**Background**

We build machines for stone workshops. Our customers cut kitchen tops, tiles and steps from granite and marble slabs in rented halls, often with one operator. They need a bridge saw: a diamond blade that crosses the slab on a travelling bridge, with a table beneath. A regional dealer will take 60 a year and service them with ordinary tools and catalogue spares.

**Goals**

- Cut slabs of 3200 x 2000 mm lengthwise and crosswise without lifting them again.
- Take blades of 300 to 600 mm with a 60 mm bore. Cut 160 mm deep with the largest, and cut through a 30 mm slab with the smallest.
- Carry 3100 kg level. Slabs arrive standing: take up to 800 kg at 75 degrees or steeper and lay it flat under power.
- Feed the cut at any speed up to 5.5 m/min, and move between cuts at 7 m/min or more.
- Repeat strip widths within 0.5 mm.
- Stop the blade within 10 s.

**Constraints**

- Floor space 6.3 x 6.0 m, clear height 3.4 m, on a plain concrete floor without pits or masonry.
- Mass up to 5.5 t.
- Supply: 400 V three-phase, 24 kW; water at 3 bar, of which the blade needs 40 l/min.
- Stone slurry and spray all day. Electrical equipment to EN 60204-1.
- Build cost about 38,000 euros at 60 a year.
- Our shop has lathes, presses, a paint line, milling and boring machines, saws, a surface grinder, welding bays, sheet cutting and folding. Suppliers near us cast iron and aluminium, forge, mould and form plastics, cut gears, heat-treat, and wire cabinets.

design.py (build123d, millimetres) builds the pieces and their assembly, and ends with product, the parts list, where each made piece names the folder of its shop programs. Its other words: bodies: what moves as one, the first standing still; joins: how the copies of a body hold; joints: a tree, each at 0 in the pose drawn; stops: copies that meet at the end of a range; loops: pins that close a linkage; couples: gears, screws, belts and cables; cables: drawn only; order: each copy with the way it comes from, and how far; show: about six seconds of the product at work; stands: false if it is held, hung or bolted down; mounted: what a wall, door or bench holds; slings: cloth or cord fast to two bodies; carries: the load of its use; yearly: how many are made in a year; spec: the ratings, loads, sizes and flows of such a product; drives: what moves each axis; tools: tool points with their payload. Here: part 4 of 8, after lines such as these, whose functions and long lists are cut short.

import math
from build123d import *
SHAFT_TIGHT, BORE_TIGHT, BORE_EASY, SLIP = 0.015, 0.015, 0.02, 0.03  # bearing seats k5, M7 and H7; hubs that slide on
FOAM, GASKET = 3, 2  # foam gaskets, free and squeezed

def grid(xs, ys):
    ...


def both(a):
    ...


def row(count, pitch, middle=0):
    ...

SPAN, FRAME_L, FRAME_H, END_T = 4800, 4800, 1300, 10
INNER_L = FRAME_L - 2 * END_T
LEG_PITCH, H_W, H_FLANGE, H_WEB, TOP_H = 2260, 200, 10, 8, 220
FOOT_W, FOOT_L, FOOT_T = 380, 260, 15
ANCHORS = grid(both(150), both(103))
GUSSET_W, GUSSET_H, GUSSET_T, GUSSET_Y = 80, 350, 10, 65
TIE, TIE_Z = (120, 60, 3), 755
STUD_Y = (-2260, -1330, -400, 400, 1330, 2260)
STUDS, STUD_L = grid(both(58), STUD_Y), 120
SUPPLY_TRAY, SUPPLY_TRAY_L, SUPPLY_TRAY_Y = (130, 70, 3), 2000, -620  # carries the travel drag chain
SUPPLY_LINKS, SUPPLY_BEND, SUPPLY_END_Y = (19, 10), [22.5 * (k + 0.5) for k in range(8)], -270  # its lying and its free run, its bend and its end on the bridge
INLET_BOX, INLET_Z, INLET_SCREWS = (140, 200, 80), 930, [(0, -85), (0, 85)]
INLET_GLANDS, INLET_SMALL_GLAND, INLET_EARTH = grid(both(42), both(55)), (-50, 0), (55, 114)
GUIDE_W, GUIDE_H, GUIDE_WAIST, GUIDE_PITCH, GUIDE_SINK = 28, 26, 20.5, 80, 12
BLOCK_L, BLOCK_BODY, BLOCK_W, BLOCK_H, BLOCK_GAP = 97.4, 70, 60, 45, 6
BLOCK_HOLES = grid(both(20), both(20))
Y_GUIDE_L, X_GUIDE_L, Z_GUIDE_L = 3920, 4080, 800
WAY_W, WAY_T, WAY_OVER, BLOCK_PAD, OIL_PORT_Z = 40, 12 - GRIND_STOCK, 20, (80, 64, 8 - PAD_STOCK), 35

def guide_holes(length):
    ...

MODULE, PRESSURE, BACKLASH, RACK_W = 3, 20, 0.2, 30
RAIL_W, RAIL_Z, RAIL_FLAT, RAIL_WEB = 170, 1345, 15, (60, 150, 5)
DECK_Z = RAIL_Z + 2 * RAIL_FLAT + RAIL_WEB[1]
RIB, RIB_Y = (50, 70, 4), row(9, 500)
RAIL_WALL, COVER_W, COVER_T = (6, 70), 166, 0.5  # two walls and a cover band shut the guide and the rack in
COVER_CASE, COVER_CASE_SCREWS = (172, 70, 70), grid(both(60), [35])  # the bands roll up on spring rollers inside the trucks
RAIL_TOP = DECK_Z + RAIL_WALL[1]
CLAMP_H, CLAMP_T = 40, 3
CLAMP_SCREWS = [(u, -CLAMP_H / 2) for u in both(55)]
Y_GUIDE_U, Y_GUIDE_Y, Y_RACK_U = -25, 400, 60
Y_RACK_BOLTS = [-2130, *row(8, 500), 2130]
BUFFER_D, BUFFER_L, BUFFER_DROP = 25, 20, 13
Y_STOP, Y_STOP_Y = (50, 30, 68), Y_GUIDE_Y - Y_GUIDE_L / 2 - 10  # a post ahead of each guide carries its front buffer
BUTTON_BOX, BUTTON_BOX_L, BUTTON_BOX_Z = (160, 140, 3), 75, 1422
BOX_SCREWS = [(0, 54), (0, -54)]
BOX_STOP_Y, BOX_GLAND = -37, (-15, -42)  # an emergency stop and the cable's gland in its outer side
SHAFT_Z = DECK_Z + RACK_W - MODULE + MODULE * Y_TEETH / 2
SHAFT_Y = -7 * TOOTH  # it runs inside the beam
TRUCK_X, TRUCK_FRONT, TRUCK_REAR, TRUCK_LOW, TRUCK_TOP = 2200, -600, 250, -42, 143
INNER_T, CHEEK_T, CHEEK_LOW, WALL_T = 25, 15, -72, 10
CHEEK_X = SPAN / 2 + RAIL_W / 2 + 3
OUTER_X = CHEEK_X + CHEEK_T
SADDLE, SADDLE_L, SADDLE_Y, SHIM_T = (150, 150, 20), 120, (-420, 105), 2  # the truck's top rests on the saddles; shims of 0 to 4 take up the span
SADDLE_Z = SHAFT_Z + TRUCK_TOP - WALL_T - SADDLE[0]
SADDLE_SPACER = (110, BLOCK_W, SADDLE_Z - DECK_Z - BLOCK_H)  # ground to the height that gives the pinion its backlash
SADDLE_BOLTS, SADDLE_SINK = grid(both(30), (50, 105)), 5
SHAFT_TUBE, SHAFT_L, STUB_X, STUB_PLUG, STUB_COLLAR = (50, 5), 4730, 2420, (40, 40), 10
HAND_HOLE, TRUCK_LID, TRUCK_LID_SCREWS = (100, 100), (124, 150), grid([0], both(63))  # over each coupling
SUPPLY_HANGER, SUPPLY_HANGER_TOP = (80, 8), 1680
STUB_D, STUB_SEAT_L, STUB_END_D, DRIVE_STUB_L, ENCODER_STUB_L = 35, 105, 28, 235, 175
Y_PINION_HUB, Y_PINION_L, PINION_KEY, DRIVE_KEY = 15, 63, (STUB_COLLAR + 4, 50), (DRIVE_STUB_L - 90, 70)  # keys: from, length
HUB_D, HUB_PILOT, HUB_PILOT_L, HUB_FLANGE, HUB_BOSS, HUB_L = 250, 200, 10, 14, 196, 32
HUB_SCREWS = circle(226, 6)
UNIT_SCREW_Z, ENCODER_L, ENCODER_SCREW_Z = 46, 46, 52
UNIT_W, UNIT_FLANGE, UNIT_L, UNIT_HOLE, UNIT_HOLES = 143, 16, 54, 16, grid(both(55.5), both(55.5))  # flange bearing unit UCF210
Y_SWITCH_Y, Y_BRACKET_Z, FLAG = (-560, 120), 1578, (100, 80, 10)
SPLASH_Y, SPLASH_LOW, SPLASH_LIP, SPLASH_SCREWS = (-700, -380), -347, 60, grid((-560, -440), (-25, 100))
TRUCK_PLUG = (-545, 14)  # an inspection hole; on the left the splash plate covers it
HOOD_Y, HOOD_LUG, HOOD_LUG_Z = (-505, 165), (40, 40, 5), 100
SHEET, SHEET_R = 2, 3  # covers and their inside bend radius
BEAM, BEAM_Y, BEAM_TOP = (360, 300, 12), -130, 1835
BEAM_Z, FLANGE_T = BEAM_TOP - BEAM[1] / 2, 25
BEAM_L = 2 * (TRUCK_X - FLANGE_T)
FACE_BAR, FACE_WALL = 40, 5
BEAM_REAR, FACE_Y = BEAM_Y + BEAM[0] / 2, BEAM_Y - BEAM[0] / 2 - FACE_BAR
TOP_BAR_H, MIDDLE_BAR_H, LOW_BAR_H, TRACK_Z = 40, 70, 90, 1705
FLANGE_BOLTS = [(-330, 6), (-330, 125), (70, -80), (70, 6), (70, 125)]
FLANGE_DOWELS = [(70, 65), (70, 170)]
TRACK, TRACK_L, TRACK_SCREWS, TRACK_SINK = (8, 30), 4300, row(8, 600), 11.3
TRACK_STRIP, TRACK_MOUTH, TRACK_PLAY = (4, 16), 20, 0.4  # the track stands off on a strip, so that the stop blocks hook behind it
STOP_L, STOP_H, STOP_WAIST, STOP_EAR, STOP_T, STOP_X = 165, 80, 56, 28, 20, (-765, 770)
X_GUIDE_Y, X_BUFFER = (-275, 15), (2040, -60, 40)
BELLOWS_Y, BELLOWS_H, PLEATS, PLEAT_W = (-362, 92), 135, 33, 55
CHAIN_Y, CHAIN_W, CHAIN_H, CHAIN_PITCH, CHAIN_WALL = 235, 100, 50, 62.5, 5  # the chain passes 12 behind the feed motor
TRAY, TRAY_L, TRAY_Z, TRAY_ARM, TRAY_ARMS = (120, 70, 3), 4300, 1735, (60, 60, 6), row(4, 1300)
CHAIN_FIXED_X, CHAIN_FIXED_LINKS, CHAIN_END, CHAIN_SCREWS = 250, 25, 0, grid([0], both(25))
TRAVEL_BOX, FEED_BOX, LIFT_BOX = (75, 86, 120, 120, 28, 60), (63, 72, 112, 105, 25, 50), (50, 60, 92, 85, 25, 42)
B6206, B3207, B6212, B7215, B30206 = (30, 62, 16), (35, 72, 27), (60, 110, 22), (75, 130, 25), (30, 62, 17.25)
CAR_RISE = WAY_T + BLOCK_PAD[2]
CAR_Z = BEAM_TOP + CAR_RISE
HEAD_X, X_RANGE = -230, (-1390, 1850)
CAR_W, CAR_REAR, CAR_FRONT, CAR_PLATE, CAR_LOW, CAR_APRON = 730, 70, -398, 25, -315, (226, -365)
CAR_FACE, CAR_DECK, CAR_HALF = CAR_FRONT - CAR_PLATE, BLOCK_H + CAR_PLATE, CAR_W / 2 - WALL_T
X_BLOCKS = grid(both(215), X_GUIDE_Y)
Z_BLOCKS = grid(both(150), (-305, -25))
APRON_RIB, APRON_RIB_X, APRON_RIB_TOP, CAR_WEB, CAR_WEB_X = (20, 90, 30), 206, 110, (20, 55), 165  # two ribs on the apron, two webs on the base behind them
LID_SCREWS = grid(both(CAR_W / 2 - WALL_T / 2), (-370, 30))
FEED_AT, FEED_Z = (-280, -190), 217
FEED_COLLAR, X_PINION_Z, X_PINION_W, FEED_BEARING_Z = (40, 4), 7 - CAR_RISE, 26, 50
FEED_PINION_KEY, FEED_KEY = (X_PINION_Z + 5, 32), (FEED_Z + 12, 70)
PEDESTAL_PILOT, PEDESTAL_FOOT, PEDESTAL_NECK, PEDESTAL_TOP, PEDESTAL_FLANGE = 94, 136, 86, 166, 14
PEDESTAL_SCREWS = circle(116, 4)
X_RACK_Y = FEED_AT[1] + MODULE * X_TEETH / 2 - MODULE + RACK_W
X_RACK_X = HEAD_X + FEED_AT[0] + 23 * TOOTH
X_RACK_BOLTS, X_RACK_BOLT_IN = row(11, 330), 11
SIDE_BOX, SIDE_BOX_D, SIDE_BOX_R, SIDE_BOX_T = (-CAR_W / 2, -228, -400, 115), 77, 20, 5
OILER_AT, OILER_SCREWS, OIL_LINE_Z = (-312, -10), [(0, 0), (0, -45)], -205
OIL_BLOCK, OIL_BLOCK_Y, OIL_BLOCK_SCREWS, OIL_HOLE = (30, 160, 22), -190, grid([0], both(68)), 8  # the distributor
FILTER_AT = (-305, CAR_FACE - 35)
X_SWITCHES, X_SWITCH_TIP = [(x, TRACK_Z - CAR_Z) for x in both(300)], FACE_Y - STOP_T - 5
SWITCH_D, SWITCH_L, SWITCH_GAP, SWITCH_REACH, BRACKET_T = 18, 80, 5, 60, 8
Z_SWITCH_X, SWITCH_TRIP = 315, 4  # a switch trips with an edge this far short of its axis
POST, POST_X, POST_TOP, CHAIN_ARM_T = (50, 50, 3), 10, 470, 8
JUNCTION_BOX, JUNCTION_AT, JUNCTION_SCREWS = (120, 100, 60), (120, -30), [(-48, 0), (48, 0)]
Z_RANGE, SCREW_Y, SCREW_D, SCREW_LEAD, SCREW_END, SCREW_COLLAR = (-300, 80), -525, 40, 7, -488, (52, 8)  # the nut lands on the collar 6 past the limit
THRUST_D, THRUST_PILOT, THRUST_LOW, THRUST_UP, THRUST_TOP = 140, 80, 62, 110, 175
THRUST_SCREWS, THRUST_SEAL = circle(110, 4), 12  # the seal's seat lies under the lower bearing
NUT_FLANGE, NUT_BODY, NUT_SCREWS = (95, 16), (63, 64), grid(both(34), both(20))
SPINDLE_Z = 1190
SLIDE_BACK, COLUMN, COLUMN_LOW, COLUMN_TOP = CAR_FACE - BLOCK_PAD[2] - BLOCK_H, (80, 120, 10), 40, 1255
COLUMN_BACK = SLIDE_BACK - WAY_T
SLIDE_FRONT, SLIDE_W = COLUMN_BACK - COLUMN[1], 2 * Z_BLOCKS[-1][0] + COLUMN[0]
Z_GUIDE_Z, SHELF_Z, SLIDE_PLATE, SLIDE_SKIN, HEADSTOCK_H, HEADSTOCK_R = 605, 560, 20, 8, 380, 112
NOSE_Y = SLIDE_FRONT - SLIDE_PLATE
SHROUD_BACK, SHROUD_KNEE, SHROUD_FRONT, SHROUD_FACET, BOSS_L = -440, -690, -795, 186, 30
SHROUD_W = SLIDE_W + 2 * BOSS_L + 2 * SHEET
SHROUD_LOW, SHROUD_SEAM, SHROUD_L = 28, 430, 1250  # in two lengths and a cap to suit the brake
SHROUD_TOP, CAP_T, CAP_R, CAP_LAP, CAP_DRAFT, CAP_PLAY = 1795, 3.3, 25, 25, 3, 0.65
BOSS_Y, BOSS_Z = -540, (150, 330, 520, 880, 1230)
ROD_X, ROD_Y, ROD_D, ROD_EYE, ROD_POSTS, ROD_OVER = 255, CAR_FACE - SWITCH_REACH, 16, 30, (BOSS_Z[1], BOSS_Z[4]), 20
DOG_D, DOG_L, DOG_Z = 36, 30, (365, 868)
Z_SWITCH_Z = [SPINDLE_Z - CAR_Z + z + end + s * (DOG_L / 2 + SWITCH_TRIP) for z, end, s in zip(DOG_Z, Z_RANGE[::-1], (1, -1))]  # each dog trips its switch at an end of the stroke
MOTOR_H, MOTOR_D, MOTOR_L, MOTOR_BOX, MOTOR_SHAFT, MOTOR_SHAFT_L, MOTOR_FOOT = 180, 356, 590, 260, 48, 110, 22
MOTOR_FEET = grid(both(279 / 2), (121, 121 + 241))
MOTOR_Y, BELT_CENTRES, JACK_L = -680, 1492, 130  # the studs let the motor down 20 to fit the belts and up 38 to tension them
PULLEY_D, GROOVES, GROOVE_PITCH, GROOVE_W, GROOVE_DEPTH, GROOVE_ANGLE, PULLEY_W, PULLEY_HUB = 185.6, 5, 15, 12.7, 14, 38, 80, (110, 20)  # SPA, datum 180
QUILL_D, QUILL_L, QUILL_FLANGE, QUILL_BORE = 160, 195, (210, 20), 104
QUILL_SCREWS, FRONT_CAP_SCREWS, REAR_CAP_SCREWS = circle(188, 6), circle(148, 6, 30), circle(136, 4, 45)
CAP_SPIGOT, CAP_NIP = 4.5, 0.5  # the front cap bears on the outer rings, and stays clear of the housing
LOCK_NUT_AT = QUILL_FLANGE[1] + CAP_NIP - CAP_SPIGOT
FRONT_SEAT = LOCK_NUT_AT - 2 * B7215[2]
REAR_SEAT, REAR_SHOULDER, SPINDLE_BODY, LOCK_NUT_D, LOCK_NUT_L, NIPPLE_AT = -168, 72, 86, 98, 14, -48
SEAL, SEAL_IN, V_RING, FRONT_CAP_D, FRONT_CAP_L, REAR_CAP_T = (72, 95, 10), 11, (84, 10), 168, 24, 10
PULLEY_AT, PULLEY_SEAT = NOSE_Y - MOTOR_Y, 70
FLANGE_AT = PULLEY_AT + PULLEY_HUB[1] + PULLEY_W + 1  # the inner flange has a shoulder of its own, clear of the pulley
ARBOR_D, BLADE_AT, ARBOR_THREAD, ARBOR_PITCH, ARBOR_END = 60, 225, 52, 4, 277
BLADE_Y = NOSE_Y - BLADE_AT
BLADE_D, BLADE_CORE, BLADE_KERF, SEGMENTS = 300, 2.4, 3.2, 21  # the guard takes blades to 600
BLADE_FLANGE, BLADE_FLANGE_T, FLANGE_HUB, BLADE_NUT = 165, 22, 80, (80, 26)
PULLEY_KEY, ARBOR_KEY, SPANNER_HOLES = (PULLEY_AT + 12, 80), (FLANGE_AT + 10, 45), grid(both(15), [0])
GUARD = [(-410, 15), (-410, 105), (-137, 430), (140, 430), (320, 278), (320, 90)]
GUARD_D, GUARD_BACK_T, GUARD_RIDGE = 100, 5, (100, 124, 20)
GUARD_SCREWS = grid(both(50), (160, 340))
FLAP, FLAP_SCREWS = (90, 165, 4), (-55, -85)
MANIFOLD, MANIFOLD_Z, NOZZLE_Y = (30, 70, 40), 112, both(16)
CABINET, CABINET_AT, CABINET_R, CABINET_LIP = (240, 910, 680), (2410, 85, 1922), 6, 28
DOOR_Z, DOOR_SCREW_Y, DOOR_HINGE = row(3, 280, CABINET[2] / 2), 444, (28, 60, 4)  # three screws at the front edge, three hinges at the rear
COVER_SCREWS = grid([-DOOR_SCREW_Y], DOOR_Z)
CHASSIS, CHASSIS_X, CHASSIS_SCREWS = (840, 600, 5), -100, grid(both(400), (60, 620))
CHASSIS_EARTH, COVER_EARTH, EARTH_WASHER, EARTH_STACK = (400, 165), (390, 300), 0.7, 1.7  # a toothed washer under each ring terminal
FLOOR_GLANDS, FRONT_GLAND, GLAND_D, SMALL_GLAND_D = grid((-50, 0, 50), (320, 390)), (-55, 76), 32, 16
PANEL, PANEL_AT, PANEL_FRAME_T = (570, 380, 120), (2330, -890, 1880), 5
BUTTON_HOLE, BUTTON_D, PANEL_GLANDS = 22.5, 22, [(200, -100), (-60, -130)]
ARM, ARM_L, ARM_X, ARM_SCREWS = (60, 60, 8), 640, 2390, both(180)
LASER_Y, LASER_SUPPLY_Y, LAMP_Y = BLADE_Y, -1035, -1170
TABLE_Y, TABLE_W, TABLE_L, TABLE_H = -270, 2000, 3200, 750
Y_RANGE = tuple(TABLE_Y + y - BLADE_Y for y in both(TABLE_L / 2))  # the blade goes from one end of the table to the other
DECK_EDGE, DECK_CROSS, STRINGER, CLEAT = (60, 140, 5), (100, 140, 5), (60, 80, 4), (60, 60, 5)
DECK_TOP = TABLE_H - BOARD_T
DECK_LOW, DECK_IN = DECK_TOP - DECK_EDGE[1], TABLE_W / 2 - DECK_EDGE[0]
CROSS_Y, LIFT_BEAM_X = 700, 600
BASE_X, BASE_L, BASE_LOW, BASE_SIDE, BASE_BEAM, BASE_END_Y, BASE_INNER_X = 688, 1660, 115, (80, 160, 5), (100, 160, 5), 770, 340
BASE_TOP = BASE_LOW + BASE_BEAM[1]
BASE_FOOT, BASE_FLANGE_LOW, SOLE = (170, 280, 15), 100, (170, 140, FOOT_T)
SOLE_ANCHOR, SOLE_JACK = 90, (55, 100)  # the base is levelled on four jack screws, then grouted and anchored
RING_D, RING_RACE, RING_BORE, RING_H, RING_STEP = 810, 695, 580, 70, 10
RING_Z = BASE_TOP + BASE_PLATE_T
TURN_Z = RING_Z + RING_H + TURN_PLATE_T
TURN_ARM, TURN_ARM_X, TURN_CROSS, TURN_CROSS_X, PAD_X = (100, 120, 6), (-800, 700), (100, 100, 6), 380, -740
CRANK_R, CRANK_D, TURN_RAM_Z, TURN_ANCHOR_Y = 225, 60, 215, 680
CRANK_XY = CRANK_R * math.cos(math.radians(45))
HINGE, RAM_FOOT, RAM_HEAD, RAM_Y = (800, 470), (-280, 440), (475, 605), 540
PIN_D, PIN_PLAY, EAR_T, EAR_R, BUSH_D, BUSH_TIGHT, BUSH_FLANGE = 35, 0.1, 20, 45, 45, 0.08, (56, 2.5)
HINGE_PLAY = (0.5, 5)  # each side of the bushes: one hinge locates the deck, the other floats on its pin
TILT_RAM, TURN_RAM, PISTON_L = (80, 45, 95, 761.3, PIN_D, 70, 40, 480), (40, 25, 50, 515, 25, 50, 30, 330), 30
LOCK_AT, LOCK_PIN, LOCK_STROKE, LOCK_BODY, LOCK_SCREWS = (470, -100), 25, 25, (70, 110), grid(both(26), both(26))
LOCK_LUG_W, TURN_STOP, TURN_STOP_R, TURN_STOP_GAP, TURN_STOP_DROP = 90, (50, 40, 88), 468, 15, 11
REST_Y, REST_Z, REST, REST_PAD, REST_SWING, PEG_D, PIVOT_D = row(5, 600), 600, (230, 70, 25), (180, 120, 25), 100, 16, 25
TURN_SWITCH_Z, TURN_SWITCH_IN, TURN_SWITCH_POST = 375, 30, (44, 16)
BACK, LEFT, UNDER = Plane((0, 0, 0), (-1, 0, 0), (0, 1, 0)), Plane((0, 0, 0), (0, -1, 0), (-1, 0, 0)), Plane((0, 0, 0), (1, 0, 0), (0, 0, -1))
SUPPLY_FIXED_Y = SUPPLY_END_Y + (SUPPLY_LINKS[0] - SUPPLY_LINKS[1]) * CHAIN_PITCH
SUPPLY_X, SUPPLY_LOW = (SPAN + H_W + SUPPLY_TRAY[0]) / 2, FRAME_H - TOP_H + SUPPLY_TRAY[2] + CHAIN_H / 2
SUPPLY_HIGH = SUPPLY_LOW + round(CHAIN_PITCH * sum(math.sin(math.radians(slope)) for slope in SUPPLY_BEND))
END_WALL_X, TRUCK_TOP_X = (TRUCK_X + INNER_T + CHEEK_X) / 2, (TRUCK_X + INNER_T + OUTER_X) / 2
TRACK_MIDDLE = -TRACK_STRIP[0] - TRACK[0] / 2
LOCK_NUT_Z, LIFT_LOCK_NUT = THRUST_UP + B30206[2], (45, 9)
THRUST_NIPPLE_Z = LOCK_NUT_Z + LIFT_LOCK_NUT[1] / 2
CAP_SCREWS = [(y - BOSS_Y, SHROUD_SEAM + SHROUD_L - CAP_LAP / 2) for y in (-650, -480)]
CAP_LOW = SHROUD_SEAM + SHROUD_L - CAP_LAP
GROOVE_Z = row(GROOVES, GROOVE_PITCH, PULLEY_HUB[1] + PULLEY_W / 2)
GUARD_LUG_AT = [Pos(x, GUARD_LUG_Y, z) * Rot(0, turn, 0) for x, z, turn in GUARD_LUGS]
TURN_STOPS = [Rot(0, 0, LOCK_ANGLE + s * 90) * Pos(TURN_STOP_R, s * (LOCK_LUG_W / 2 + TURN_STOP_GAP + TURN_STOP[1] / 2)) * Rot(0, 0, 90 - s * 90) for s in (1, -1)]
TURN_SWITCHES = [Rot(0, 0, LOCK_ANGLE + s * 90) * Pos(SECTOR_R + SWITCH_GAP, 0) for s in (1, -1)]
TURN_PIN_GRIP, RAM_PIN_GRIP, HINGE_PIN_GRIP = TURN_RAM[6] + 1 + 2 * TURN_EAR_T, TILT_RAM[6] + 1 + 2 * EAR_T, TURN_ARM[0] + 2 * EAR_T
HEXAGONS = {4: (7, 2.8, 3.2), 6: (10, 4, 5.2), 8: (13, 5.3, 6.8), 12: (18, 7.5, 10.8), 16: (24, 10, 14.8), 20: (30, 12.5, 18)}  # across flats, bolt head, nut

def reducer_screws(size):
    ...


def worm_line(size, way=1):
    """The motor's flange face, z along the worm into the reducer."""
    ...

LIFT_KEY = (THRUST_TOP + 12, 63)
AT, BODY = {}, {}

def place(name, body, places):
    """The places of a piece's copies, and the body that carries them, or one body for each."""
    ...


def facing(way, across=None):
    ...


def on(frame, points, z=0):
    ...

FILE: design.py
def each(frames, inner):
    return [frame * at for frame in frames for at in inner]


def spread(points, z=0):
    return on(Pos(), points, z)


TO_FRONT, TO_REAR, TO_LEFT, TO_RIGHT, TO_FLOOR = Plane.XZ.location, BACK.location, LEFT.location, Plane.YZ.location, UNDER.location
HALF_TURN, QUARTER = Rot(0, 0, 180), Rot(0, 0, 90)
HANDS = (-1, 1)
SIDES = [Pos(-SPAN / 2, 0, 0) * HALF_TURN, Pos(SPAN / 2, 0, 0)]
LEGS = each(SIDES, [Pos(0, y, 0) for y in row(3, LEG_PITCH)])
ENDS = [Pos(0, -INNER_L / 2, 0), HALF_TURN * Pos(0, -INNER_L / 2, 0)]
RAIL_ENDS = each(SIDES, [end * Pos(0, 0, RAIL_TOP) for end in ENDS])
BOX = Pos(SPAN / 2, -FRAME_L / 2, BUTTON_BOX_Z)
BOX_FACE = BOX * TO_FRONT * Pos(0, 0, BUTTON_BOX_L + SHEET)
BOX_STOP = BOX * Pos(BUTTON_BOX[0] / 2, BOX_STOP_Y, 0) * TO_RIGHT
INLET = Pos(SPAN / 2, H_WEB / 2, INLET_Z)
INLET_FACE = INLET * TO_REAR * Pos(0, 0, WALL_T + INLET_BOX[2])
Y_GUIDE_X = both(SPAN / 2 + Y_GUIDE_U)
Y_GUIDES = [Pos(x, Y_GUIDE_Y, DECK_Z) * QUARTER for x in Y_GUIDE_X]
SADDLES = [Pos(s * (CHEEK_X - SHIM_T), y, SADDLE_Z) * Rot(0, 0, 90 + 90 * s) for s in HANDS for y in SADDLE_Y]
COVER_ENDS = [Pos(s * SPAN / 2, 0, RAIL_TOP) * turn * Pos(0, -FRAME_L / 2, 0) for turn in (Pos(), HALF_TURN) for s in HANDS]
COVER_CASES = [Pos(s * SPAN / 2, y, SHAFT_Z + TRUCK_LOW) * turn for y, turn in ((TRUCK_FRONT + WALL_T, Pos()), (TRUCK_REAR - WALL_T, HALF_TURN)) for s in HANDS]
SUPPLY_FIXED, SUPPLY_MOVING = Pos(SUPPLY_X, SUPPLY_FIXED_Y, SUPPLY_LOW) * QUARTER, Pos(SUPPLY_X, SUPPLY_END_Y, SUPPLY_HIGH) * QUARTER
OUTWARD = [Pos(0, SHAFT_Y, SHAFT_Z) * facing((s, 0, 0), (0, 0, 1)) for s in HANDS]  # along the cross shaft
STUBS, HUBS = ([out * Pos(0, 0, x) for out in OUTWARD] for x in (STUB_X, OUTER_X))
TRAVEL = HUBS[0] * Pos(0, 0, HUB_L)
TRAVEL_MOTOR = TRAVEL * worm_line(TRAVEL_BOX, -1).location * QUARTER
Y_SWITCHES = [Pos(OUTER_X + SWITCH_REACH, y, DECK_Z + SWITCH_GAP) for y in Y_SWITCH_Y]
HOOD_AT = Pos(-OUTER_X, 0, SHAFT_Z)
X_GUIDES = [Pos(0, y, BEAM_TOP + WAY_T) for y in X_GUIDE_Y]
STOPS = [Pos(x, FACE_Y, TRACK_Z) for x in STOP_X]
CHAIN_FIXED = Pos(CHAIN_FIXED_X, CHAIN_Y, TRAY_Z + TRAY[2] + CHAIN_H / 2)
CAR = Pos(HEAD_X, 0, CAR_Z)
CHAIN_MOVING = CAR * Pos(CHAIN_END, CHAIN_Y, POST_TOP + CHAIN_ARM_T + CHAIN_H / 2)
FEED_AXIS, LIFT_AXIS = CAR * Pos(*FEED_AT, 0), CAR * Pos(0, SCREW_Y, 0)
FEED, LIFT = FEED_AXIS * Pos(0, 0, FEED_Z), LIFT_AXIS * Pos(0, 0, THRUST_TOP)
FEED_MOTOR, LIFT_MOTOR = (at * worm_line(size).location * Rot(0, 0, -90) for at, size in ((FEED, FEED_BOX), (LIFT, LIFT_BOX)))
OILER = CAR * Pos(OILER_AT[0], CAR_FACE - SIDE_BOX_D, OILER_AT[1]) * TO_FRONT
FILTER = CAR * Pos(*FILTER_AT, SIDE_BOX[2]) * TO_FLOOR
JUNCTION = CAR * Pos(*JUNCTION_AT, BELLOWS_H + SHEET)
X_SWITCH_AT = [CAR * Pos(x, X_SWITCH_TIP, z) * TO_FRONT for x, z in X_SWITCHES]
Z_SWITCH_AT = [CAR * Pos(ROD_X + DOG_D / 2 + SWITCH_GAP, ROD_Y, z) * TO_RIGHT for z in Z_SWITCH_Z]
SWITCH_SEATS = 2 * [Z_SWITCH_X - ROD_X - DOG_D / 2 - SWITCH_GAP] + 2 * [Y_BRACKET_Z - DECK_Z - SWITCH_GAP]  # from tip to bracket
SLIDE = Pos(HEAD_X, 0, SPINDLE_Z)
UPRIGHT = facing((0, 1, 0), (0, 0, 1))
Z_GUIDES = [SLIDE * Pos(x, SLIDE_BACK, Z_GUIDE_Z) * UPRIGHT for x in both(Z_BLOCKS[-1][0])]
BOSSES = [SLIDE * Pos(s * SLIDE_W / 2, BOSS_Y, z) * facing((s, 0, 0)) for s in HANDS for z in BOSS_Z]
HOLDERS = [SLIDE * Pos(SHROUD_W / 2, BOSS_Y, z) for z in ROD_POSTS]
DOGS = [SLIDE * Pos(ROD_X, ROD_Y, z) for z in DOG_Z]
NUT_AT = SLIDE * Pos(0, SCREW_Y, SHELF_Z)
SPINDLE, MOTOR = SLIDE * Pos(0, NOSE_Y, 0) * TO_FRONT, SLIDE * Pos(0, MOTOR_Y, BELT_CENTRES) * TO_FRONT
JACKS = on(SLIDE * Pos(0, MOTOR_Y, BELT_CENTRES - MOTOR_H), MOTOR_FEET)
PULLEYS = [SPINDLE * Pos(0, 0, PULLEY_AT), MOTOR]
GUARD_AT = SLIDE * Pos(0, SHROUD_FRONT, 0)
FLAP_AT = GUARD_AT * Pos(GUARD[0][0], 0, GUARD[0][1] + 15)
MANIFOLD_AT = SLIDE * Pos(GUARD[-1][0] + MANIFOLD[0] / 2, BLADE_Y, MANIFOLD_Z)
CAB, PANEL_FRAME = Pos(*CABINET_AT), Pos(*PANEL_AT)
CAB_ENDS = [CAB * Pos(0, s * (CABINET[1] / 2 - SHEET), 0) * way for s, way in zip(HANDS, (TO_FRONT, TO_REAR))]
GEAR = CAB * Pos(CHASSIS_X + CHASSIS[2], 0, 0) * TO_RIGHT  # the chassis plate's face
FACE = PANEL_FRAME * TO_LEFT * Pos(0, 0, GASKET + SHEET)
COVER_FACE = CAB * TO_RIGHT * Pos(0, 0, CABINET[0] / 2 + GASKET + SHEET)
DOOR_HINGES = [CAB * Pos(CABINET[0] / 2 + GASKET, CABINET[1] / 2, z) * QUARTER for z in DOOR_Z]
ARM_Z = PANEL_AT[2] - PANEL[1] / 2 - ARM[1] / 2
ARM_UNITS = [Pos(ARM_X - ARM[0] / 2, y, ARM_Z) * TO_LEFT for y in (LASER_Y, LASER_SUPPLY_Y, LAMP_Y)]
GLANDS = [*[CAB * Pos(*p, 0) * TO_FLOOR for p in FLOOR_GLANDS], *[end * Pos(*FRONT_GLAND, SHEET) for end in CAB_ENDS], PANEL_FRAME * Pos(PANEL[2], *PANEL_GLANDS[0]) * TO_RIGHT]
SMALL_GLANDS = [BOX * Pos(BUTTON_BOX[0] / 2, *BOX_GLAND) * TO_RIGHT, PANEL_FRAME * Pos(PANEL[2], *PANEL_GLANDS[1]) * TO_RIGHT, CAR * Pos(OILER_AT[0], CAR_FACE - SIDE_BOX_D, OIL_LINE_Z) * TO_FRONT]
CAP_SEATS = [SLIDE * Pos(s * SHROUD_W / 2, BOSS_Y + y, z) * facing((s, 0, 0)) for s in HANDS for y, z in CAP_SCREWS]
FLAP_SEATS, COVER_SEATS = [FLAP_AT * Pos(0, y, 0) * TO_LEFT for y in FLAP_SCREWS], on(CAB * TO_RIGHT, COVER_SCREWS, CABINET[0] / 2)
EARTH_SEATS = [INLET * TO_REAR * Pos(*INLET_EARTH, WALL_T), GEAR * Pos(*CHASSIS_EARTH, 0), COVER_FACE * Pos(*COVER_EARTH, -SHEET) * TO_FLOOR]
CHAIN_SEATS = [seat for end in (CHAIN_FIXED, CHAIN_MOVING, SUPPLY_FIXED, SUPPLY_MOVING) for seat in on(end, CHAIN_SCREWS, 6 - CHAIN_H / 2)]
BEHIND_SHEET = [TO_FLOOR * Pos(0, 0, SHEET)]
TABLE = Pos(0, TABLE_Y, 0)
CORNERS = [TABLE * turn * Pos(x, -BASE_L / 2, 0) for turn in (Pos(), HALF_TURN) for x in both(BASE_X)]
SOLES = [corner * Pos(0, -2 * BASE_FOOT[2], 0) for corner in CORNERS]
HINGES = [TABLE * Pos(HINGE[0], y, HINGE[1]) for y in both(CROSS_Y)]
RAM_RUN = Vector(RAM_HEAD[0] - RAM_FOOT[0], 0, RAM_HEAD[1] - RAM_FOOT[1])
RAM_FEET, RAM_HEADS = ([TABLE * Pos(x, y, z) for y in both(RAM_Y)] for x, z in (RAM_FOOT, RAM_HEAD))
TILT_RAMS = [foot * Rot(0, -math.degrees(math.atan2(RAM_RUN.Z, RAM_RUN.X)), 0) for foot in RAM_FEET]
TILT_OUT, TURN_OUT = RAM_RUN.length - TILT_RAM[3], TURN_ANCHOR_Y - CRANK_XY - TURN_RAM[3]  # how far the rods stand out
TURN_ANCHOR = TABLE * Pos(CRANK_XY, TURN_ANCHOR_Y, TURN_RAM_Z)
TURN_RAM_AT = TURN_ANCHOR * TO_LEFT
CRANK = TABLE * Pos(CRANK_XY, CRANK_XY, RING_Z + RING_H) * TO_FLOOR
TURN_PIN = TURN_ANCHOR * Pos(0, 0, TURN_PIN_GRIP / 2) * TO_FLOOR
RAM_PINS = [at * turn * Pos(0, 0, -RAM_PIN_GRIP / 2) for ends in (RAM_FEET, RAM_HEADS) for at, turn in zip(ends, (TO_FRONT, TO_REAR))]
HINGE_PINS = [at * TO_REAR * Pos(0, 0, -HINGE_PIN_GRIP / 2) for at in HINGES]
EAR_OFF, DECK_EAR_OFF = both((RAM_PIN_GRIP - EAR_T) / 2), [TURN_ARM[0] / 2 - BUSH_FLANGE[1] - play for play in HINGE_PLAY]
LOCK = TABLE * Pos(*LOCK_AT, BASE_TOP)
STOP_BOLTS = [TABLE * stop * Pos(0, 0, RING_Z + TURN_STOP[2] - TURN_STOP_DROP) * TO_REAR for stop in TURN_STOPS]
RESTS = [TABLE * Pos(TABLE_W / 2, y, REST_Z) for y in REST_Y]
REST_BODIES, PLUNGER_BODIES = ([f"{name} {k + 1}" for k in range(len(RESTS))] for name in ("rest", "plunger"))
# A switch on the end of a turning arm looks up at the deck's cross member, and is made only with the deck on its pads
DECK_BRACKET = TABLE * Pos(TURN_ARM_X[0], CROSS_Y, TURN_Z + TURN_ARM[1] - BRACKET_T)
TABLE_SWITCHES = [*[TABLE * at * Pos(0, 0, TURN_SWITCH_Z) * TO_RIGHT for at in TURN_SWITCHES], TABLE * Pos(TURN_ARM_X[0] - SWITCH_REACH, CROSS_Y, DECK_LOW - SWITCH_GAP) * TO_FLOOR]
TABLE_SWITCH_SEATS = 2 * [TURN_SWITCH_IN] + [DECK_LOW - SWITCH_GAP - TURN_Z - TURN_ARM[1]]  # from tip to plate
EDGE_Z, EDGE_IN = DECK_TOP - DECK_EDGE[1] / 2, DECK_EDGE[0] / 2
STRINGER_Z = DECK_TOP - STRINGER[1] / 2


def guide_screws(guides, length, blocks, every_other):
    """Screws along profile rails, but for those that the blocks hide; one in so many is drawn"""
    seats = [guide * Pos(x, 0, GUIDE_H - GUIDE_SINK) for guide in guides for x in guide_holes(length)[::every_other]]
    return [seat for seat in seats if all((seat.position - block.position).length > BLOCK_L / 2 + 14 for block in AT[blocks])]


# Leg frames
place("Foot plate", "frame", LEGS)
place("Leg flange", "frame", each(LEGS, [turn * Pos((H_W - H_FLANGE) / 2, 0, FOOT_T) for turn in (Pos(), HALF_TURN)]))
place("Leg web", "frame", each(LEGS, [Pos(0, 0, FOOT_T)]))
place("Leg gusset", "frame", each(LEGS, [turn * Pos(H_W / 2, y, FOOT_T) for turn in (Pos(), HALF_TURN) for y in both(GUSSET_Y)]))
place("Tie", "frame", each(SIDES, [Pos(0, y, TIE_Z) for y in both(LEG_PITCH / 2)]))
place("Top beam lower flange", "frame", each(SIDES, [Pos(0, 0, FRAME_H - TOP_H)]))
place("Top beam web", "frame", each(SIDES, [Pos(0, 0, FRAME_H - TOP_H / 2)]))
place("Top beam upper flange", "frame", each(SIDES, [Pos(0, 0, FRAME_H)]))
place("Top beam stiffener", "frame", each(SIDES, [turn * Pos(0, y, FRAME_H - TOP_H / 2) for turn in (Pos(), HALF_TURN) for y in STUD_Y[1:-1]]))
place("Top beam end", "frame", each(SIDES, [end * Pos(0, 0, FRAME_H - TOP_H / 2) for end in ENDS]))
place("Supply tray", "frame", [Pos(SUPPLY_X, SUPPLY_TRAY_Y, FRAME_H - TOP_H) * QUARTER])
place("Inlet plate", "frame", [INLET * QUARTER])
place("Inlet box", "frame", [INLET * TO_REAR * Pos(0, 0, WALL_T)])
place("Inlet screw", "frame", on(AT["Inlet box"][0], INLET_SCREWS, 6))
place("Anchor", "frame", each(LEGS, spread(ANCHORS, 65)) + each(SOLES, [Pos(0, SOLE_ANCHOR, 65)]))
place("Anchor nut", "frame", each(LEGS, spread(ANCHORS, FOOT_T)) + each(SOLES, [Pos(0, SOLE_ANCHOR, SOLE[2])]))
place("Levelling stud", "frame", each(SIDES, spread(STUDS, FRAME_H - H_FLANGE + STUD_L)))
place("Stud lock nut", "frame", each(SIDES, spread(STUDS, FRAME_H)))
place("Levelling nut", "frame", each(SIDES, spread(STUDS, RAIL_Z - HEXAGONS[16][2])))
place("Rail nut", "frame", each(SIDES, spread(STUDS, RAIL_Z + RAIL_FLAT)))

# Side rails
place("Rail flange", "frame", each(SIDES, [Pos(0, 0, RAIL_Z)]))
place("Rail web", "frame", each(SIDES, [Pos(0, 0, (RAIL_Z + DECK_Z) / 2)]))
place("Rail rib", "frame", each(SIDES, [turn * Pos((RAIL_WEB[0] + RIB[0]) / 2, y, (RAIL_Z + DECK_Z) / 2) for turn in (Pos(), HALF_TURN) for y in RIB_Y]))
place("Rail deck", "frame", [SIDES[0] * Pos(0, 0, DECK_Z - RAIL_FLAT) * TO_FLOOR, SIDES[1] * Pos(0, 0, DECK_Z)])
place("Travel stop", "frame", [Pos(x, Y_STOP_Y, DECK_Z) for x in Y_GUIDE_X])
place("Rail wall", "frame", each(SIDES, [Pos(u, 0, DECK_Z) for u in both((RAIL_W - RAIL_WALL[0]) / 2)]))
place("Rail end", "frame", RAIL_ENDS)
place("Limit flag", "frame", [Pos((SPAN + RAIL_W) / 2, y + reach + s * FLAG[1] / 2, DECK_Z) for y, reach, s in zip(Y_SWITCH_Y, Y_RANGE, HANDS)])
place("Button box", "frame", [BOX])
place("Button box pillar", "frame", on(BOX * TO_FRONT, BOX_SCREWS))
place("Button box face", "frame", [BOX * Pos(0, -BUTTON_BOX_L, 0)])
place("Button box gasket", "frame", [BOX_FACE * Pos(0, 0, -SHEET)])
place("Button box screw", "frame", on(BOX_FACE, BOX_SCREWS))
place("Small gland", ["frame", "bridge", "carriage", "frame"], SMALL_GLANDS + on(INLET_FACE, [INLET_SMALL_GLAND]))
place("Small gland nut", BODY["Small gland"][:2], [at * TO_FLOOR * Pos(0, 0, t) for at, t in zip(SMALL_GLANDS, (BUTTON_BOX[2], SHEET))])
place("Travel guide", "frame", Y_GUIDES)
place("Travel block", "bridge", [Pos(s * (SPAN / 2 + Y_GUIDE_U), y, DECK_Z) * QUARTER for s in HANDS for y in SADDLE_Y])
place("Travel guide screw", "frame", guide_screws(Y_GUIDES, Y_GUIDE_L, "Travel block", 3))
place("Travel rack", "frame", each(SIDES, [Pos(Y_RACK_U, 0, DECK_Z)]))
place("Travel rack bolt", "frame", each(SIDES, [Pos(Y_RACK_U, y, DECK_Z - RAIL_FLAT) * TO_FLOOR for y in Y_RACK_BOLTS]))
place("Rail cover", "bridge", COVER_ENDS[:2])
place("Rear rail cover", "bridge", COVER_ENDS[2:])
place("Cover case", "bridge", COVER_CASES)
place("Cover case screw", "bridge", each(COVER_CASES, on(TO_FRONT, COVER_CASE_SCREWS, WALL_T)))
place("Travel buffer", "frame", [Pos(x, y, RAIL_TOP - BUFFER_DROP) * way for x in Y_GUIDE_X for y, way in ((Y_STOP_Y, TO_REAR), (INNER_L / 2, TO_FRONT))])
place("Cover clamp", "frame", each(RAIL_ENDS, [Pos(0, -END_T - COVER_T, 0)]))
place("Cover clamp screw", "frame", each(RAIL_ENDS, on(TO_FRONT, CLAMP_SCREWS, END_T + COVER_T + CLAMP_T)))

# Trucks, cross shaft and travel drive
place("Saddle", "bridge", SADDLES)
place("Saddle spacer", "bridge", each(AT["Travel block"], [Pos(0, 0, BLOCK_H)]))
place("Cheek shim", "bridge", SADDLES)
place("Saddle screw", "bridge", each(AT["Saddle spacer"], spread(BLOCK_HOLES, SADDLE_SPACER[2] + SADDLE[2] - SADDLE_SINK)))
place("Truck inner plate", "bridge", [Pos(x, 0, SHAFT_Z) for x in both(TRUCK_X + INNER_T / 2)])
place("Truck cheek", "bridge", [Pos(x, 0, SHAFT_Z) for x in both(CHEEK_X + CHEEK_T / 2)])
place("Truck end wall", "bridge", [Pos(s * END_WALL_X, y, SHAFT_Z) * Rot(0, 0, 90 - 90 * s) for s in HANDS for y in (TRUCK_FRONT + WALL_T / 2, TRUCK_REAR - WALL_T / 2)])
place("Truck top", "bridge", [Pos(x, 0, SHAFT_Z + TRUCK_TOP - WALL_T) for x in both(TRUCK_TOP_X)])
place("Truck lid", "bridge", each(AT["Truck top"], [Pos(0, SHAFT_Y, WALL_T)]))
place("Truck lid screw", "bridge", each(AT["Truck lid"], spread(TRUCK_LID_SCREWS, SHEET)))
place("Supply hanger", "bridge", [SUPPLY_MOVING * Pos(0, SUPPLY_X - OUTER_X - SUPPLY_HANGER[1] / 2, -CHAIN_H / 2)])
place("Supply shelf", "bridge", [SUPPLY_MOVING * Pos(0, 0, -CHAIN_H / 2)])
place("Cheek screw", "bridge", each(SADDLES, on(Pos(-CHEEK_T - SHIM_T, 0, 0) * TO_LEFT, SADDLE_BOLTS)))
place("Bearing unit housing", "bridge", each(OUTWARD, [Pos(0, 0, TRUCK_X + INNER_T)]))
place("Bearing unit insert", "cross shaft", AT["Bearing unit housing"])
place("Bearing unit screw", "bridge", each(AT["Bearing unit housing"], spread(UNIT_HOLES, UNIT_FLANGE)))
place("Cross shaft", "cross shaft", OUTWARD[:1])
place("Shaft coupling", "cross shaft", STUBS)
place("Drive stub", "cross shaft", STUBS[:1])
place("Encoder stub", "cross shaft", STUBS[1:])
place("Travel pinion key", "cross shaft", each(STUBS, [Pos(0, 0, PINION_KEY[0])]))
place("Travel pinion", "cross shaft", each(STUBS, [Pos(0, 0, STUB_COLLAR)]))
place("Shaft bearing inner ring", "cross shaft", each(HUBS, [Pos(0, 0, -HUB_PILOT_L)]))
place("Shaft bearing outer ring", "bridge", AT["Shaft bearing inner ring"])
place("Shaft hub", "bridge", HUBS)
place("Shaft hub screw", "bridge", each(HUBS, spread(HUB_SCREWS, HUB_FLANGE)))
place("Travel drive key", "cross shaft", [STUBS[0] * Pos(0, 0, DRIVE_KEY[0])])
place("Travel reducer", "bridge", [TRAVEL])
place("Travel worm wheel", "cross shaft", [TRAVEL])
place("Travel motor", "bridge", [TRAVEL_MOTOR])
place("Travel brake", "bridge", [TRAVEL_MOTOR])
place("Travel rotor", "travel rotor", [TRAVEL_MOTOR])
place("Travel reducer screw", "bridge", on(TRAVEL, reducer_screws(TRAVEL_BOX), TRAVEL_BOX[2] - 9))
place("Encoder", "bridge", [HUBS[1] * Pos(0, 0, HUB_L)])
place("Encoder hub", "cross shaft", AT["Encoder"])
place("Encoder screw", "bridge", on(AT["Encoder"][0], reducer_screws(TRAVEL_BOX)[:2], 3))
place("Collar set screw", "cross shaft", each(AT["Bearing unit insert"], [TO_LEFT * Pos(0, UNIT_SCREW_Z, SHAFT_TUBE[0] / 2 + 6)]) + [AT["Encoder"][0] * TO_LEFT * Pos(0, ENCODER_SCREW_Z, (STUB_END_D - SLIP) / 2 + 6)])
place("Splash plate", "bridge", [Pos(-TRUCK_X, 0, SHAFT_Z)])
place("Truck plug", "bridge", [Pos(TRUCK_X, TRUCK_PLUG[0], SHAFT_Z + TRUCK_PLUG[1]) * TO_LEFT])
place("Splash plate screw", "bridge", on(AT["Splash plate"][0] * TO_RIGHT, SPLASH_SCREWS, SHEET))

place("Hood", "bridge", [HOOD_AT * Pos(0, sum(HOOD_Y) / 2, 0)])
place("Hood end", "bridge", [HOOD_AT * Pos(0, y - s * SHEET / 2, 0) for y, s in zip(HOOD_Y, HANDS)])
place("Hood lug", "bridge", [HOOD_AT * Pos(0, y, HOOD_LUG_Z) * turn for y, turn in zip(HOOD_Y, (HALF_TURN, Rot(0, 180, 0)))])
place("Hood screw", "bridge", each(AT["Hood lug"], [TO_RIGHT * Pos(25, 0, HOOD_LUG[2])]))

# Bridge beam
place("Bridge beam", "bridge", [Pos(0, BEAM_Y, BEAM_Z)])
place("Feed way", "bridge", X_GUIDES)
place("Upper face bar", "bridge", [Pos(0, FACE_Y + FACE_BAR / 2, BEAM_TOP - TOP_BAR_H / 2)])
place("Middle face bar", "bridge", [Pos(0, FACE_Y + FACE_BAR / 2, TRACK_Z)])
place("Lower face bar", "bridge", [Pos(0, FACE_Y + FACE_BAR / 2, BEAM_TOP - BEAM[1] + LOW_BAR_H / 2)])
place("Beam flange", "bridge", [Pos(x, 0, SHAFT_Z) for x in both(TRUCK_X - FLANGE_T / 2)])
place("Beam screw", "bridge", [Pos(s * BEAM_L / 2, y, SHAFT_Z + z) * facing((-s, 0, 0)) for s in HANDS for y, z in FLANGE_BOLTS])
place("Beam dowel", "bridge", [Pos(s * (BEAM_L / 2 + 3), y, SHAFT_Z + z) * facing((-s, 0, 0)) for s in HANDS for y, z in FLANGE_DOWELS])
place("Buffer post", "bridge", [Pos(0, X_BUFFER[1], BEAM_TOP) * turn * Pos(X_BUFFER[0], 0, 0) for turn in (HALF_TURN, Pos())])
place("Feed buffer", "bridge", each(AT["Buffer post"], [Pos(0, 0, X_BUFFER[2]) * TO_LEFT]))
place("Tray arm", "bridge", [Pos(x, BEAM_REAR, TRAY_Z - TRAY_ARM[1] / 2) for x in TRAY_ARMS])
place("Chain tray", "bridge", [Pos(0, CHAIN_Y, TRAY_Z)])
place("Stop track", "bridge", [Pos(0, FACE_Y - TRACK_STRIP[0], TRACK_Z)])
place("Track strip", "bridge", [Pos(0, FACE_Y, TRACK_Z)])
place("Track screw", "bridge", on(AT["Stop track"][0] * TO_FRONT, grid(TRACK_SCREWS, [0]), TRACK[0]))
place("Stop block", "bridge", STOPS)
place("Stop block screw", "bridge", each(STOPS, spread(grid(both((STOP_L - STOP_EAR) / 2), [TRACK_MIDDLE]), TRACK[1] / 2 + 25)))
place("Feed guide", "bridge", X_GUIDES)
place("Feed block", "carriage", on(CAR, X_BLOCKS, -BLOCK_PAD[2]))
place("Feed guide screw", "bridge", guide_screws(X_GUIDES, X_GUIDE_L, "Feed block", 3))
place("Feed rack", "bridge", [Pos(X_RACK_X, X_RACK_Y, BEAM_TOP) * HALF_TURN])
place("Feed rack screw", "bridge", on(AT["Feed rack"][0], grid(X_RACK_BOLTS, [X_RACK_BOLT_IN]), RACK_W))
place("Left bellows", "carriage", [Pos(-TRUCK_X, 0, BEAM_TOP)])
place("Right bellows", "carriage", [CAR * Pos(CAR_W / 2, 0, -CAR_RISE)])
place("Drag chain lower run", "bridge", [CHAIN_FIXED])
place("Drag chain upper run", "carriage", [CHAIN_MOVING])
place("Supply chain lower run", "frame", [SUPPLY_FIXED])
place("Supply chain upper run", "bridge", [SUPPLY_MOVING])
place("Chain screw", ["bridge"] * 2 + ["frame"] * 2, each([CHAIN_FIXED, SUPPLY_FIXED], on(TO_FLOOR, CHAIN_SCREWS, CHAIN_H / 2 + TRAY[2])))
place("Chain arm screw", ["carriage"] * 2 + ["bridge"] * 2, each([CHAIN_MOVING, SUPPLY_MOVING], on(TO_FLOOR, CHAIN_SCREWS, CHAIN_H / 2 + CHAIN_ARM_T)))
place("Chain nut", [body for body in ("bridge", "carriage", "frame", "bridge") for _ in CHAIN_SCREWS], CHAIN_SEATS)

# Carriage, feed drive and lift drive
place("Carriage base", "carriage", [CAR * Pos(0, 0, BLOCK_H)])
place("Carriage front", "carriage", [CAR * Pos(0, CAR_FRONT, 0)])
place("Apron rib", "carriage", [CAR * Pos(x, CAR_FACE, 0) for x in both(APRON_RIB_X)])
place("Carriage web", "carriage", [CAR * Pos(x, 0, CAR_DECK) for x in both(CAR_WEB_X)])
place("Carriage end", "carriage", [CAR * Pos(x, 0, 0) for x in both(CAR_HALF + WALL_T / 2)])
place("Carriage rear", "carriage", [CAR * Pos(0, CAR_REAR, 0)])
place("Side box band", "carriage", [CAR * Pos(0, CAR_FACE, 0)])
place("Side box front", "carriage", [CAR * Pos(0, CAR_FACE - SIDE_BOX_D + SIDE_BOX_T, 0)])
place("Switch bracket", ["carriage"] * 2 + ["bridge"] * 2, [CAR * Pos(Z_SWITCH_X, CAR_FACE, z) for z in Z_SWITCH_Z] + [Pos(OUTER_X, y, Y_BRACKET_Z) * facing((0, -1, 0), (0, 0, 1)) for y in Y_SWITCH_Y])
place("Chain post", "carriage", [CAR * Pos(POST_X, CAR_REAR + POST[1] / 2, BLOCK_H)])
place("Chain arm", "carriage", [CAR * Pos(POST_X, CHAIN_Y, POST_TOP)])
place("Feed block screw", "carriage", each(AT["Feed block"], spread(BLOCK_HOLES, BLOCK_PAD[2] + CAR_DECK)))
place("Carriage lid", "carriage", [CAR * Pos(0, 0, BELLOWS_H)])
place("Lid screw", "carriage", on(CAR, LID_SCREWS, BELLOWS_H + SHEET))
place("Junction box", "carriage", [JUNCTION])
place("Junction box screw", "carriage", on(JUNCTION, JUNCTION_SCREWS, 6))
place("Oiler", "carriage", [OILER])
place("Oiler screw", "carriage", on(OILER, OILER_SCREWS, 7))
place("Oil distributor", "carriage", [CAR * Pos(0, OIL_BLOCK_Y, CAR_DECK)])
place("Distributor screw", "carriage", on(AT["Oil distributor"][0], OIL_BLOCK_SCREWS, 6))
place("Water filter", "carriage", [FILTER])
place("Proximity switch", ["carriage"] * 4 + ["bridge"] * 2, X_SWITCH_AT + Z_SWITCH_AT + Y_SWITCHES)
place("Switch nut", ["carriage"] * 6 + ["bridge"] * 4, each(X_SWITCH_AT, [Pos(0, 0, X_SWITCH_TIP - CAR_FRONT - 4)])
      + [at * Pos(0, 0, seat + z) for at, seat in zip(Z_SWITCH_AT + Y_SWITCHES, SWITCH_SEATS) for z in (-4, BRACKET_T)])
place("Feed pedestal", "carriage", [FEED_AXIS * Pos(0, 0, CAR_DECK)])
place("Pedestal screw", "carriage", on(FEED_AXIS, PEDESTAL_SCREWS, CAR_DECK + PEDESTAL_FLANGE))
place("Feed bearing inner ring", "feed shaft", [FEED_AXIS * Pos(0, 0, FEED_BEARING_Z)])
place("Feed bearing outer ring", "carriage", AT["Feed bearing inner ring"])
place("Feed shaft", "feed shaft", [FEED_AXIS])
place("Feed pinion key", "feed shaft", [FEED_AXIS * Pos(0, 0, FEED_PINION_KEY[0])])
place("Feed pinion", "feed shaft", [FEED_AXIS * Pos(0, 0, X_PINION_Z)])
place("Feed drive key", "feed shaft", [FEED_AXIS * Pos(0, 0, FEED_KEY[0])])
place("Feed reducer", "carriage", [FEED])
place("Feed worm wheel", "feed shaft", [FEED])
place("Feed motor", "carriage", [FEED_MOTOR])
place("Feed rotor", "feed rotor", [FEED_MOTOR])
place("Feed reducer screw", "carriage", on(FEED, reducer_screws(FEED_BOX), FEED_BOX[2] - 9))
place("Feed shaft washer", "feed shaft", [FEED * Pos(0, 0, FEED_BOX[2])])
place("Feed shaft screw", "feed shaft", [FEED * Pos(0, 0, FEED_BOX[2] + 3)])
place("Thrust housing", "carriage", [LIFT_AXIS * Pos(0, 0, CAR_DECK)])
place("Thrust housing screw", "carriage", on(LIFT_AXIS * Pos(0, 0, BLOCK_H) * TO_FLOOR, THRUST_SCREWS))
place("Thrust bearing cone", "lift screw", [LIFT_AXIS * Pos(0, 0, z) for z in (THRUST_LOW, THRUST_UP)])
place("Thrust bearing cup", "carriage", AT["Thrust bearing cone"])
place("Lift screw seal", "carriage", [LIFT_AXIS * Pos(0, 0, THRUST_LOW - THRUST_SEAL)])
place("Lift screw", "lift screw", [LIFT_AXIS])
place("Lift screw lock nut", "lift screw", [LIFT_AXIS * Pos(0, 0, LOCK_NUT_Z)])
place("Lift drive key", "lift screw", [LIFT_AXIS * Pos(0, 0, LIFT_KEY[0])])
place("Lift reducer", "carriage", [LIFT])
place("Lift worm wheel", "lift screw", [LIFT])
place("Lift motor", "carriage", [LIFT_MOTOR])
place("Lift brake", "carriage", [LIFT_MOTOR])
place("Lift rotor", "lift rotor", [LIFT_MOTOR])
place("Lift reducer screw", "carriage", on(LIFT, reducer_screws(LIFT_BOX), LIFT_BOX[2] - 9))

# Slide
place("Lift nut", "slide", [NUT_AT])
place("Lift nut screw", "slide", on(NUT_AT * TO_FLOOR, NUT_SCREWS, NUT_FLANGE[1]))
place("Lift guide", "slide", Z_GUIDES)
place("Lift block", "carriage", [CAR * Pos(x, SLIDE_BACK, z) * UPRIGHT for x, z in Z_BLOCKS])
place("Block pad", "carriage", each(AT["Feed block"] + AT["Lift block"], [Pos(0, 0, BLOCK_H)]))
place("Lift guide screw", "slide", guide_screws(Z_GUIDES, Z_GUIDE_L, "Lift block", 1))
place("Lift block screw", "carriage", each(AT["Lift block"], spread(BLOCK_HOLES, BLOCK_H + BLOCK_PAD[2] + CAR_PLATE)))
place("Slide column", "slide", [SLIDE * Pos(x, COLUMN_BACK - COLUMN[1] / 2, COLUMN_LOW) for x in both(Z_BLOCKS[-1][0])])
place("Lift way", "slide", Z_GUIDES)
place("Slide skin", "slide", [SLIDE * Pos(0, SLIDE_FRONT, (COLUMN_TOP + HEADSTOCK_H) / 2)])
place("Headstock", "slide", [SLIDE * Pos(0, SLIDE_FRONT, 0)])
place("Motor plate", "slide", [SLIDE * Pos(0, COLUMN_BACK, COLUMN_TOP)])
place("Motor gusset", "slide", [SLIDE * Pos(x, COLUMN_BACK, COLUMN_TOP) for x in both(SLIDE_W / 2 - 22)])
place("Nut shelf", "slide", [NUT_AT])
place("Shroud boss", "slide", BOSSES)
place("Guard standoff", "slide", on(SPINDLE, GUARD_SCREWS))
place("Shroud", "slide", [SLIDE * Pos(0, BOSS_Y, 0)])
place("Lower shroud", "slide", AT["Shroud"])
place("Shroud floor", "slide", [SLIDE * Pos(0, 0, SHROUD_LOW - SHEET / 2) * Rot(0, turn, 0) for turn in (180, 0)])
place("Shroud screw", "slide", [boss * Pos(0, 0, BOSS_L + SHEET) for boss, (s, z) in zip(BOSSES, grid(HANDS, BOSS_Z)) if s < 0 or z not in ROD_POSTS])
place("Shroud cap", "slide", [SLIDE * Pos(0, BOSS_Y, CAP_LOW)])
place("Cap screw", "slide", each(CAP_SEATS, [Pos(0, 0, CAP_T + CAP_PLAY + 0.9)]))
place("Cap washer", "slide", CAP_SEATS)
place("Limit rod holder", "slide", HOLDERS)
place("Holder screw", "slide", each(HOLDERS, [TO_RIGHT * Pos(0, 0, 12)]))
place("Limit rod", "slide", [SLIDE * Pos(ROD_X, ROD_Y, ROD_POSTS[0] - ROD_OVER)])
place("Rod set screw", "slide", [SLIDE * Pos(ROD_X + ROD_D / 2 + 8, ROD_Y, z) * TO_RIGHT for z in ROD_POSTS])
place("Limit dog", "slide", DOGS)
place("Dog knob", "slide", each(DOGS, [TO_FRONT * Pos(0, 0, DOG_D / 2 + 6)]))

# Spindle, motor and belts
place("Spindle housing", "slide", [SPINDLE])
place("Spindle housing screw", "slide", on(SPINDLE, QUILL_SCREWS, QUILL_FLANGE[1]))
place("Spindle", "spindle", [SPINDLE])
place("Front bearing inner ring", "spindle", [SPINDLE * Pos(0, 0, FRONT_SEAT + k * B7215[2]) for k in range(2)])
place("Front bearing outer ring", "slide", AT["Front bearing inner ring"])
place("Rear bearing inner ring", "spindle", [SPINDLE * Pos(0, 0, REAR_SEAT - B6212[2])])
place("Rear bearing outer ring", "slide", AT["Rear bearing inner ring"])
place("Spindle lock nut", "spindle", [SPINDLE * Pos(0, 0, LOCK_NUT_AT)])
place("Front cap", "slide", [SPINDLE * Pos(0, 0, QUILL_FLANGE[1] + CAP_NIP)])
place("Spindle seal", "slide", [AT["Front cap"][0] * Pos(0, 0, SEAL_IN)])
place("Spindle V-ring", "spindle", [AT["Front cap"][0] * Pos(0, 0, FRONT_CAP_L)])
place("Grease nipple", ["slide", "carriage"], [SPINDLE * Pos((QUILL_D - 2) / 2, 0, NIPPLE_AT) * TO_RIGHT, LIFT_AXIS * Pos(THRUST_D / 2, 0, THRUST_NIPPLE_Z) * TO_RIGHT])
place("Rear cap", "slide", [SPINDLE * Pos(0, 0, -QUILL_L) * TO_FLOOR])
place("Bearing cap screw", "slide", on(AT["Front cap"][0], FRONT_CAP_SCREWS, 12) + on(AT["Rear cap"][0], REAR_CAP_SCREWS, REAR_CAP_T))
place("Spindle key", "spindle", [SPINDLE * Pos(0, 0, ARBOR_KEY[0])])
place("Pulley key", "spindle", [SPINDLE * Pos(0, 0, PULLEY_KEY[0])])
place("Spindle pulley", "spindle", PULLEYS[:1])
place("Motor pulley", "main rotor", PULLEYS[1:])
place("Pulley set screw", ["spindle", "main rotor"], [wheel * TO_FRONT * Pos(0, PULLEY_HUB[1] / 2, d / 2 + 16) for wheel, d in zip(PULLEYS, (PULLEY_SEAT - SLIP, MOTOR_SHAFT - SLIP))])
place("Belt", "slide", [PULLEYS[0] * Pos(0, 0, z) for z in GROOVE_Z])
place("Main motor", "slide", [MOTOR])
place("Main rotor", "main rotor", [MOTOR])
place("Jacking stud", "slide", on(SLIDE * Pos(0, MOTOR_Y, COLUMN_TOP + JACK_L), MOTOR_FEET))
place("Jacking nut", "slide", each(JACKS, [Pos(0, 0, -HEXAGONS[12][2])]))
place("Motor nut", "slide", each(JACKS, [Pos(0, 0, MOTOR_FOOT)]))
place("Inner flange", "spindle", [SPINDLE * Pos(0, 0, FLANGE_AT)])
place("Blade", "spindle", [SPINDLE * Pos(0, 0, BLADE_AT)])
place("Outer flange", "spindle", [SPINDLE * Pos(0, 0, BLADE_AT + BLADE_CORE / 2 + BLADE_FLANGE_T) * TO_FLOOR])
place("Blade nut", "spindle", [SPINDLE * Pos(0, 0, BLADE_AT + BLADE_CORE / 2 + BLADE_FLANGE_T)])

# Blade guard and water
place("Guard back", "slide", [GUARD_AT])
place("Pulley chin", "slide", [GUARD_AT])
place("Guard lug", "slide", [GUARD_AT * at * Pos(0, 0, -SHEET) for at in GUARD_LUG_AT])
place("Guard screw", "slide", on(GUARD_AT * TO_FRONT, GUARD_SCREWS, GUARD_BACK_T))
place("Guard rim", "slide", [GUARD_AT])
place("Guard front", "slide", [GUARD_AT * Pos(0, -GUARD_D, 0)])
place("Hub cover", "slide", [GUARD_AT * Pos(0, -GUARD_D - GUARD_RIDGE[2] - SHEET, 0)])
place("Guard rim screw", "slide", each([GUARD_AT], GUARD_LUG_AT))
place("Splash flap", "slide", [FLAP_AT])
place("Flap strip", "slide", [FLAP_AT * Pos(-FLAP[2], 0, 0)])
place("Flap screw", "slide", each(FLAP_SEATS, [Pos(0, 0, FLAP[2] + SHEET)]))
place("Water manifold", "slide", [MANIFOLD_AT])
place("Water valve", "slide", [MANIFOLD_AT * Pos(0, MANIFOLD[1] / 2, 4) * TO_REAR])
place("Nozzle", "slide", [MANIFOLD_AT * Pos(0, y, -MANIFOLD[2] / 2) for y in NOZZLE_Y])
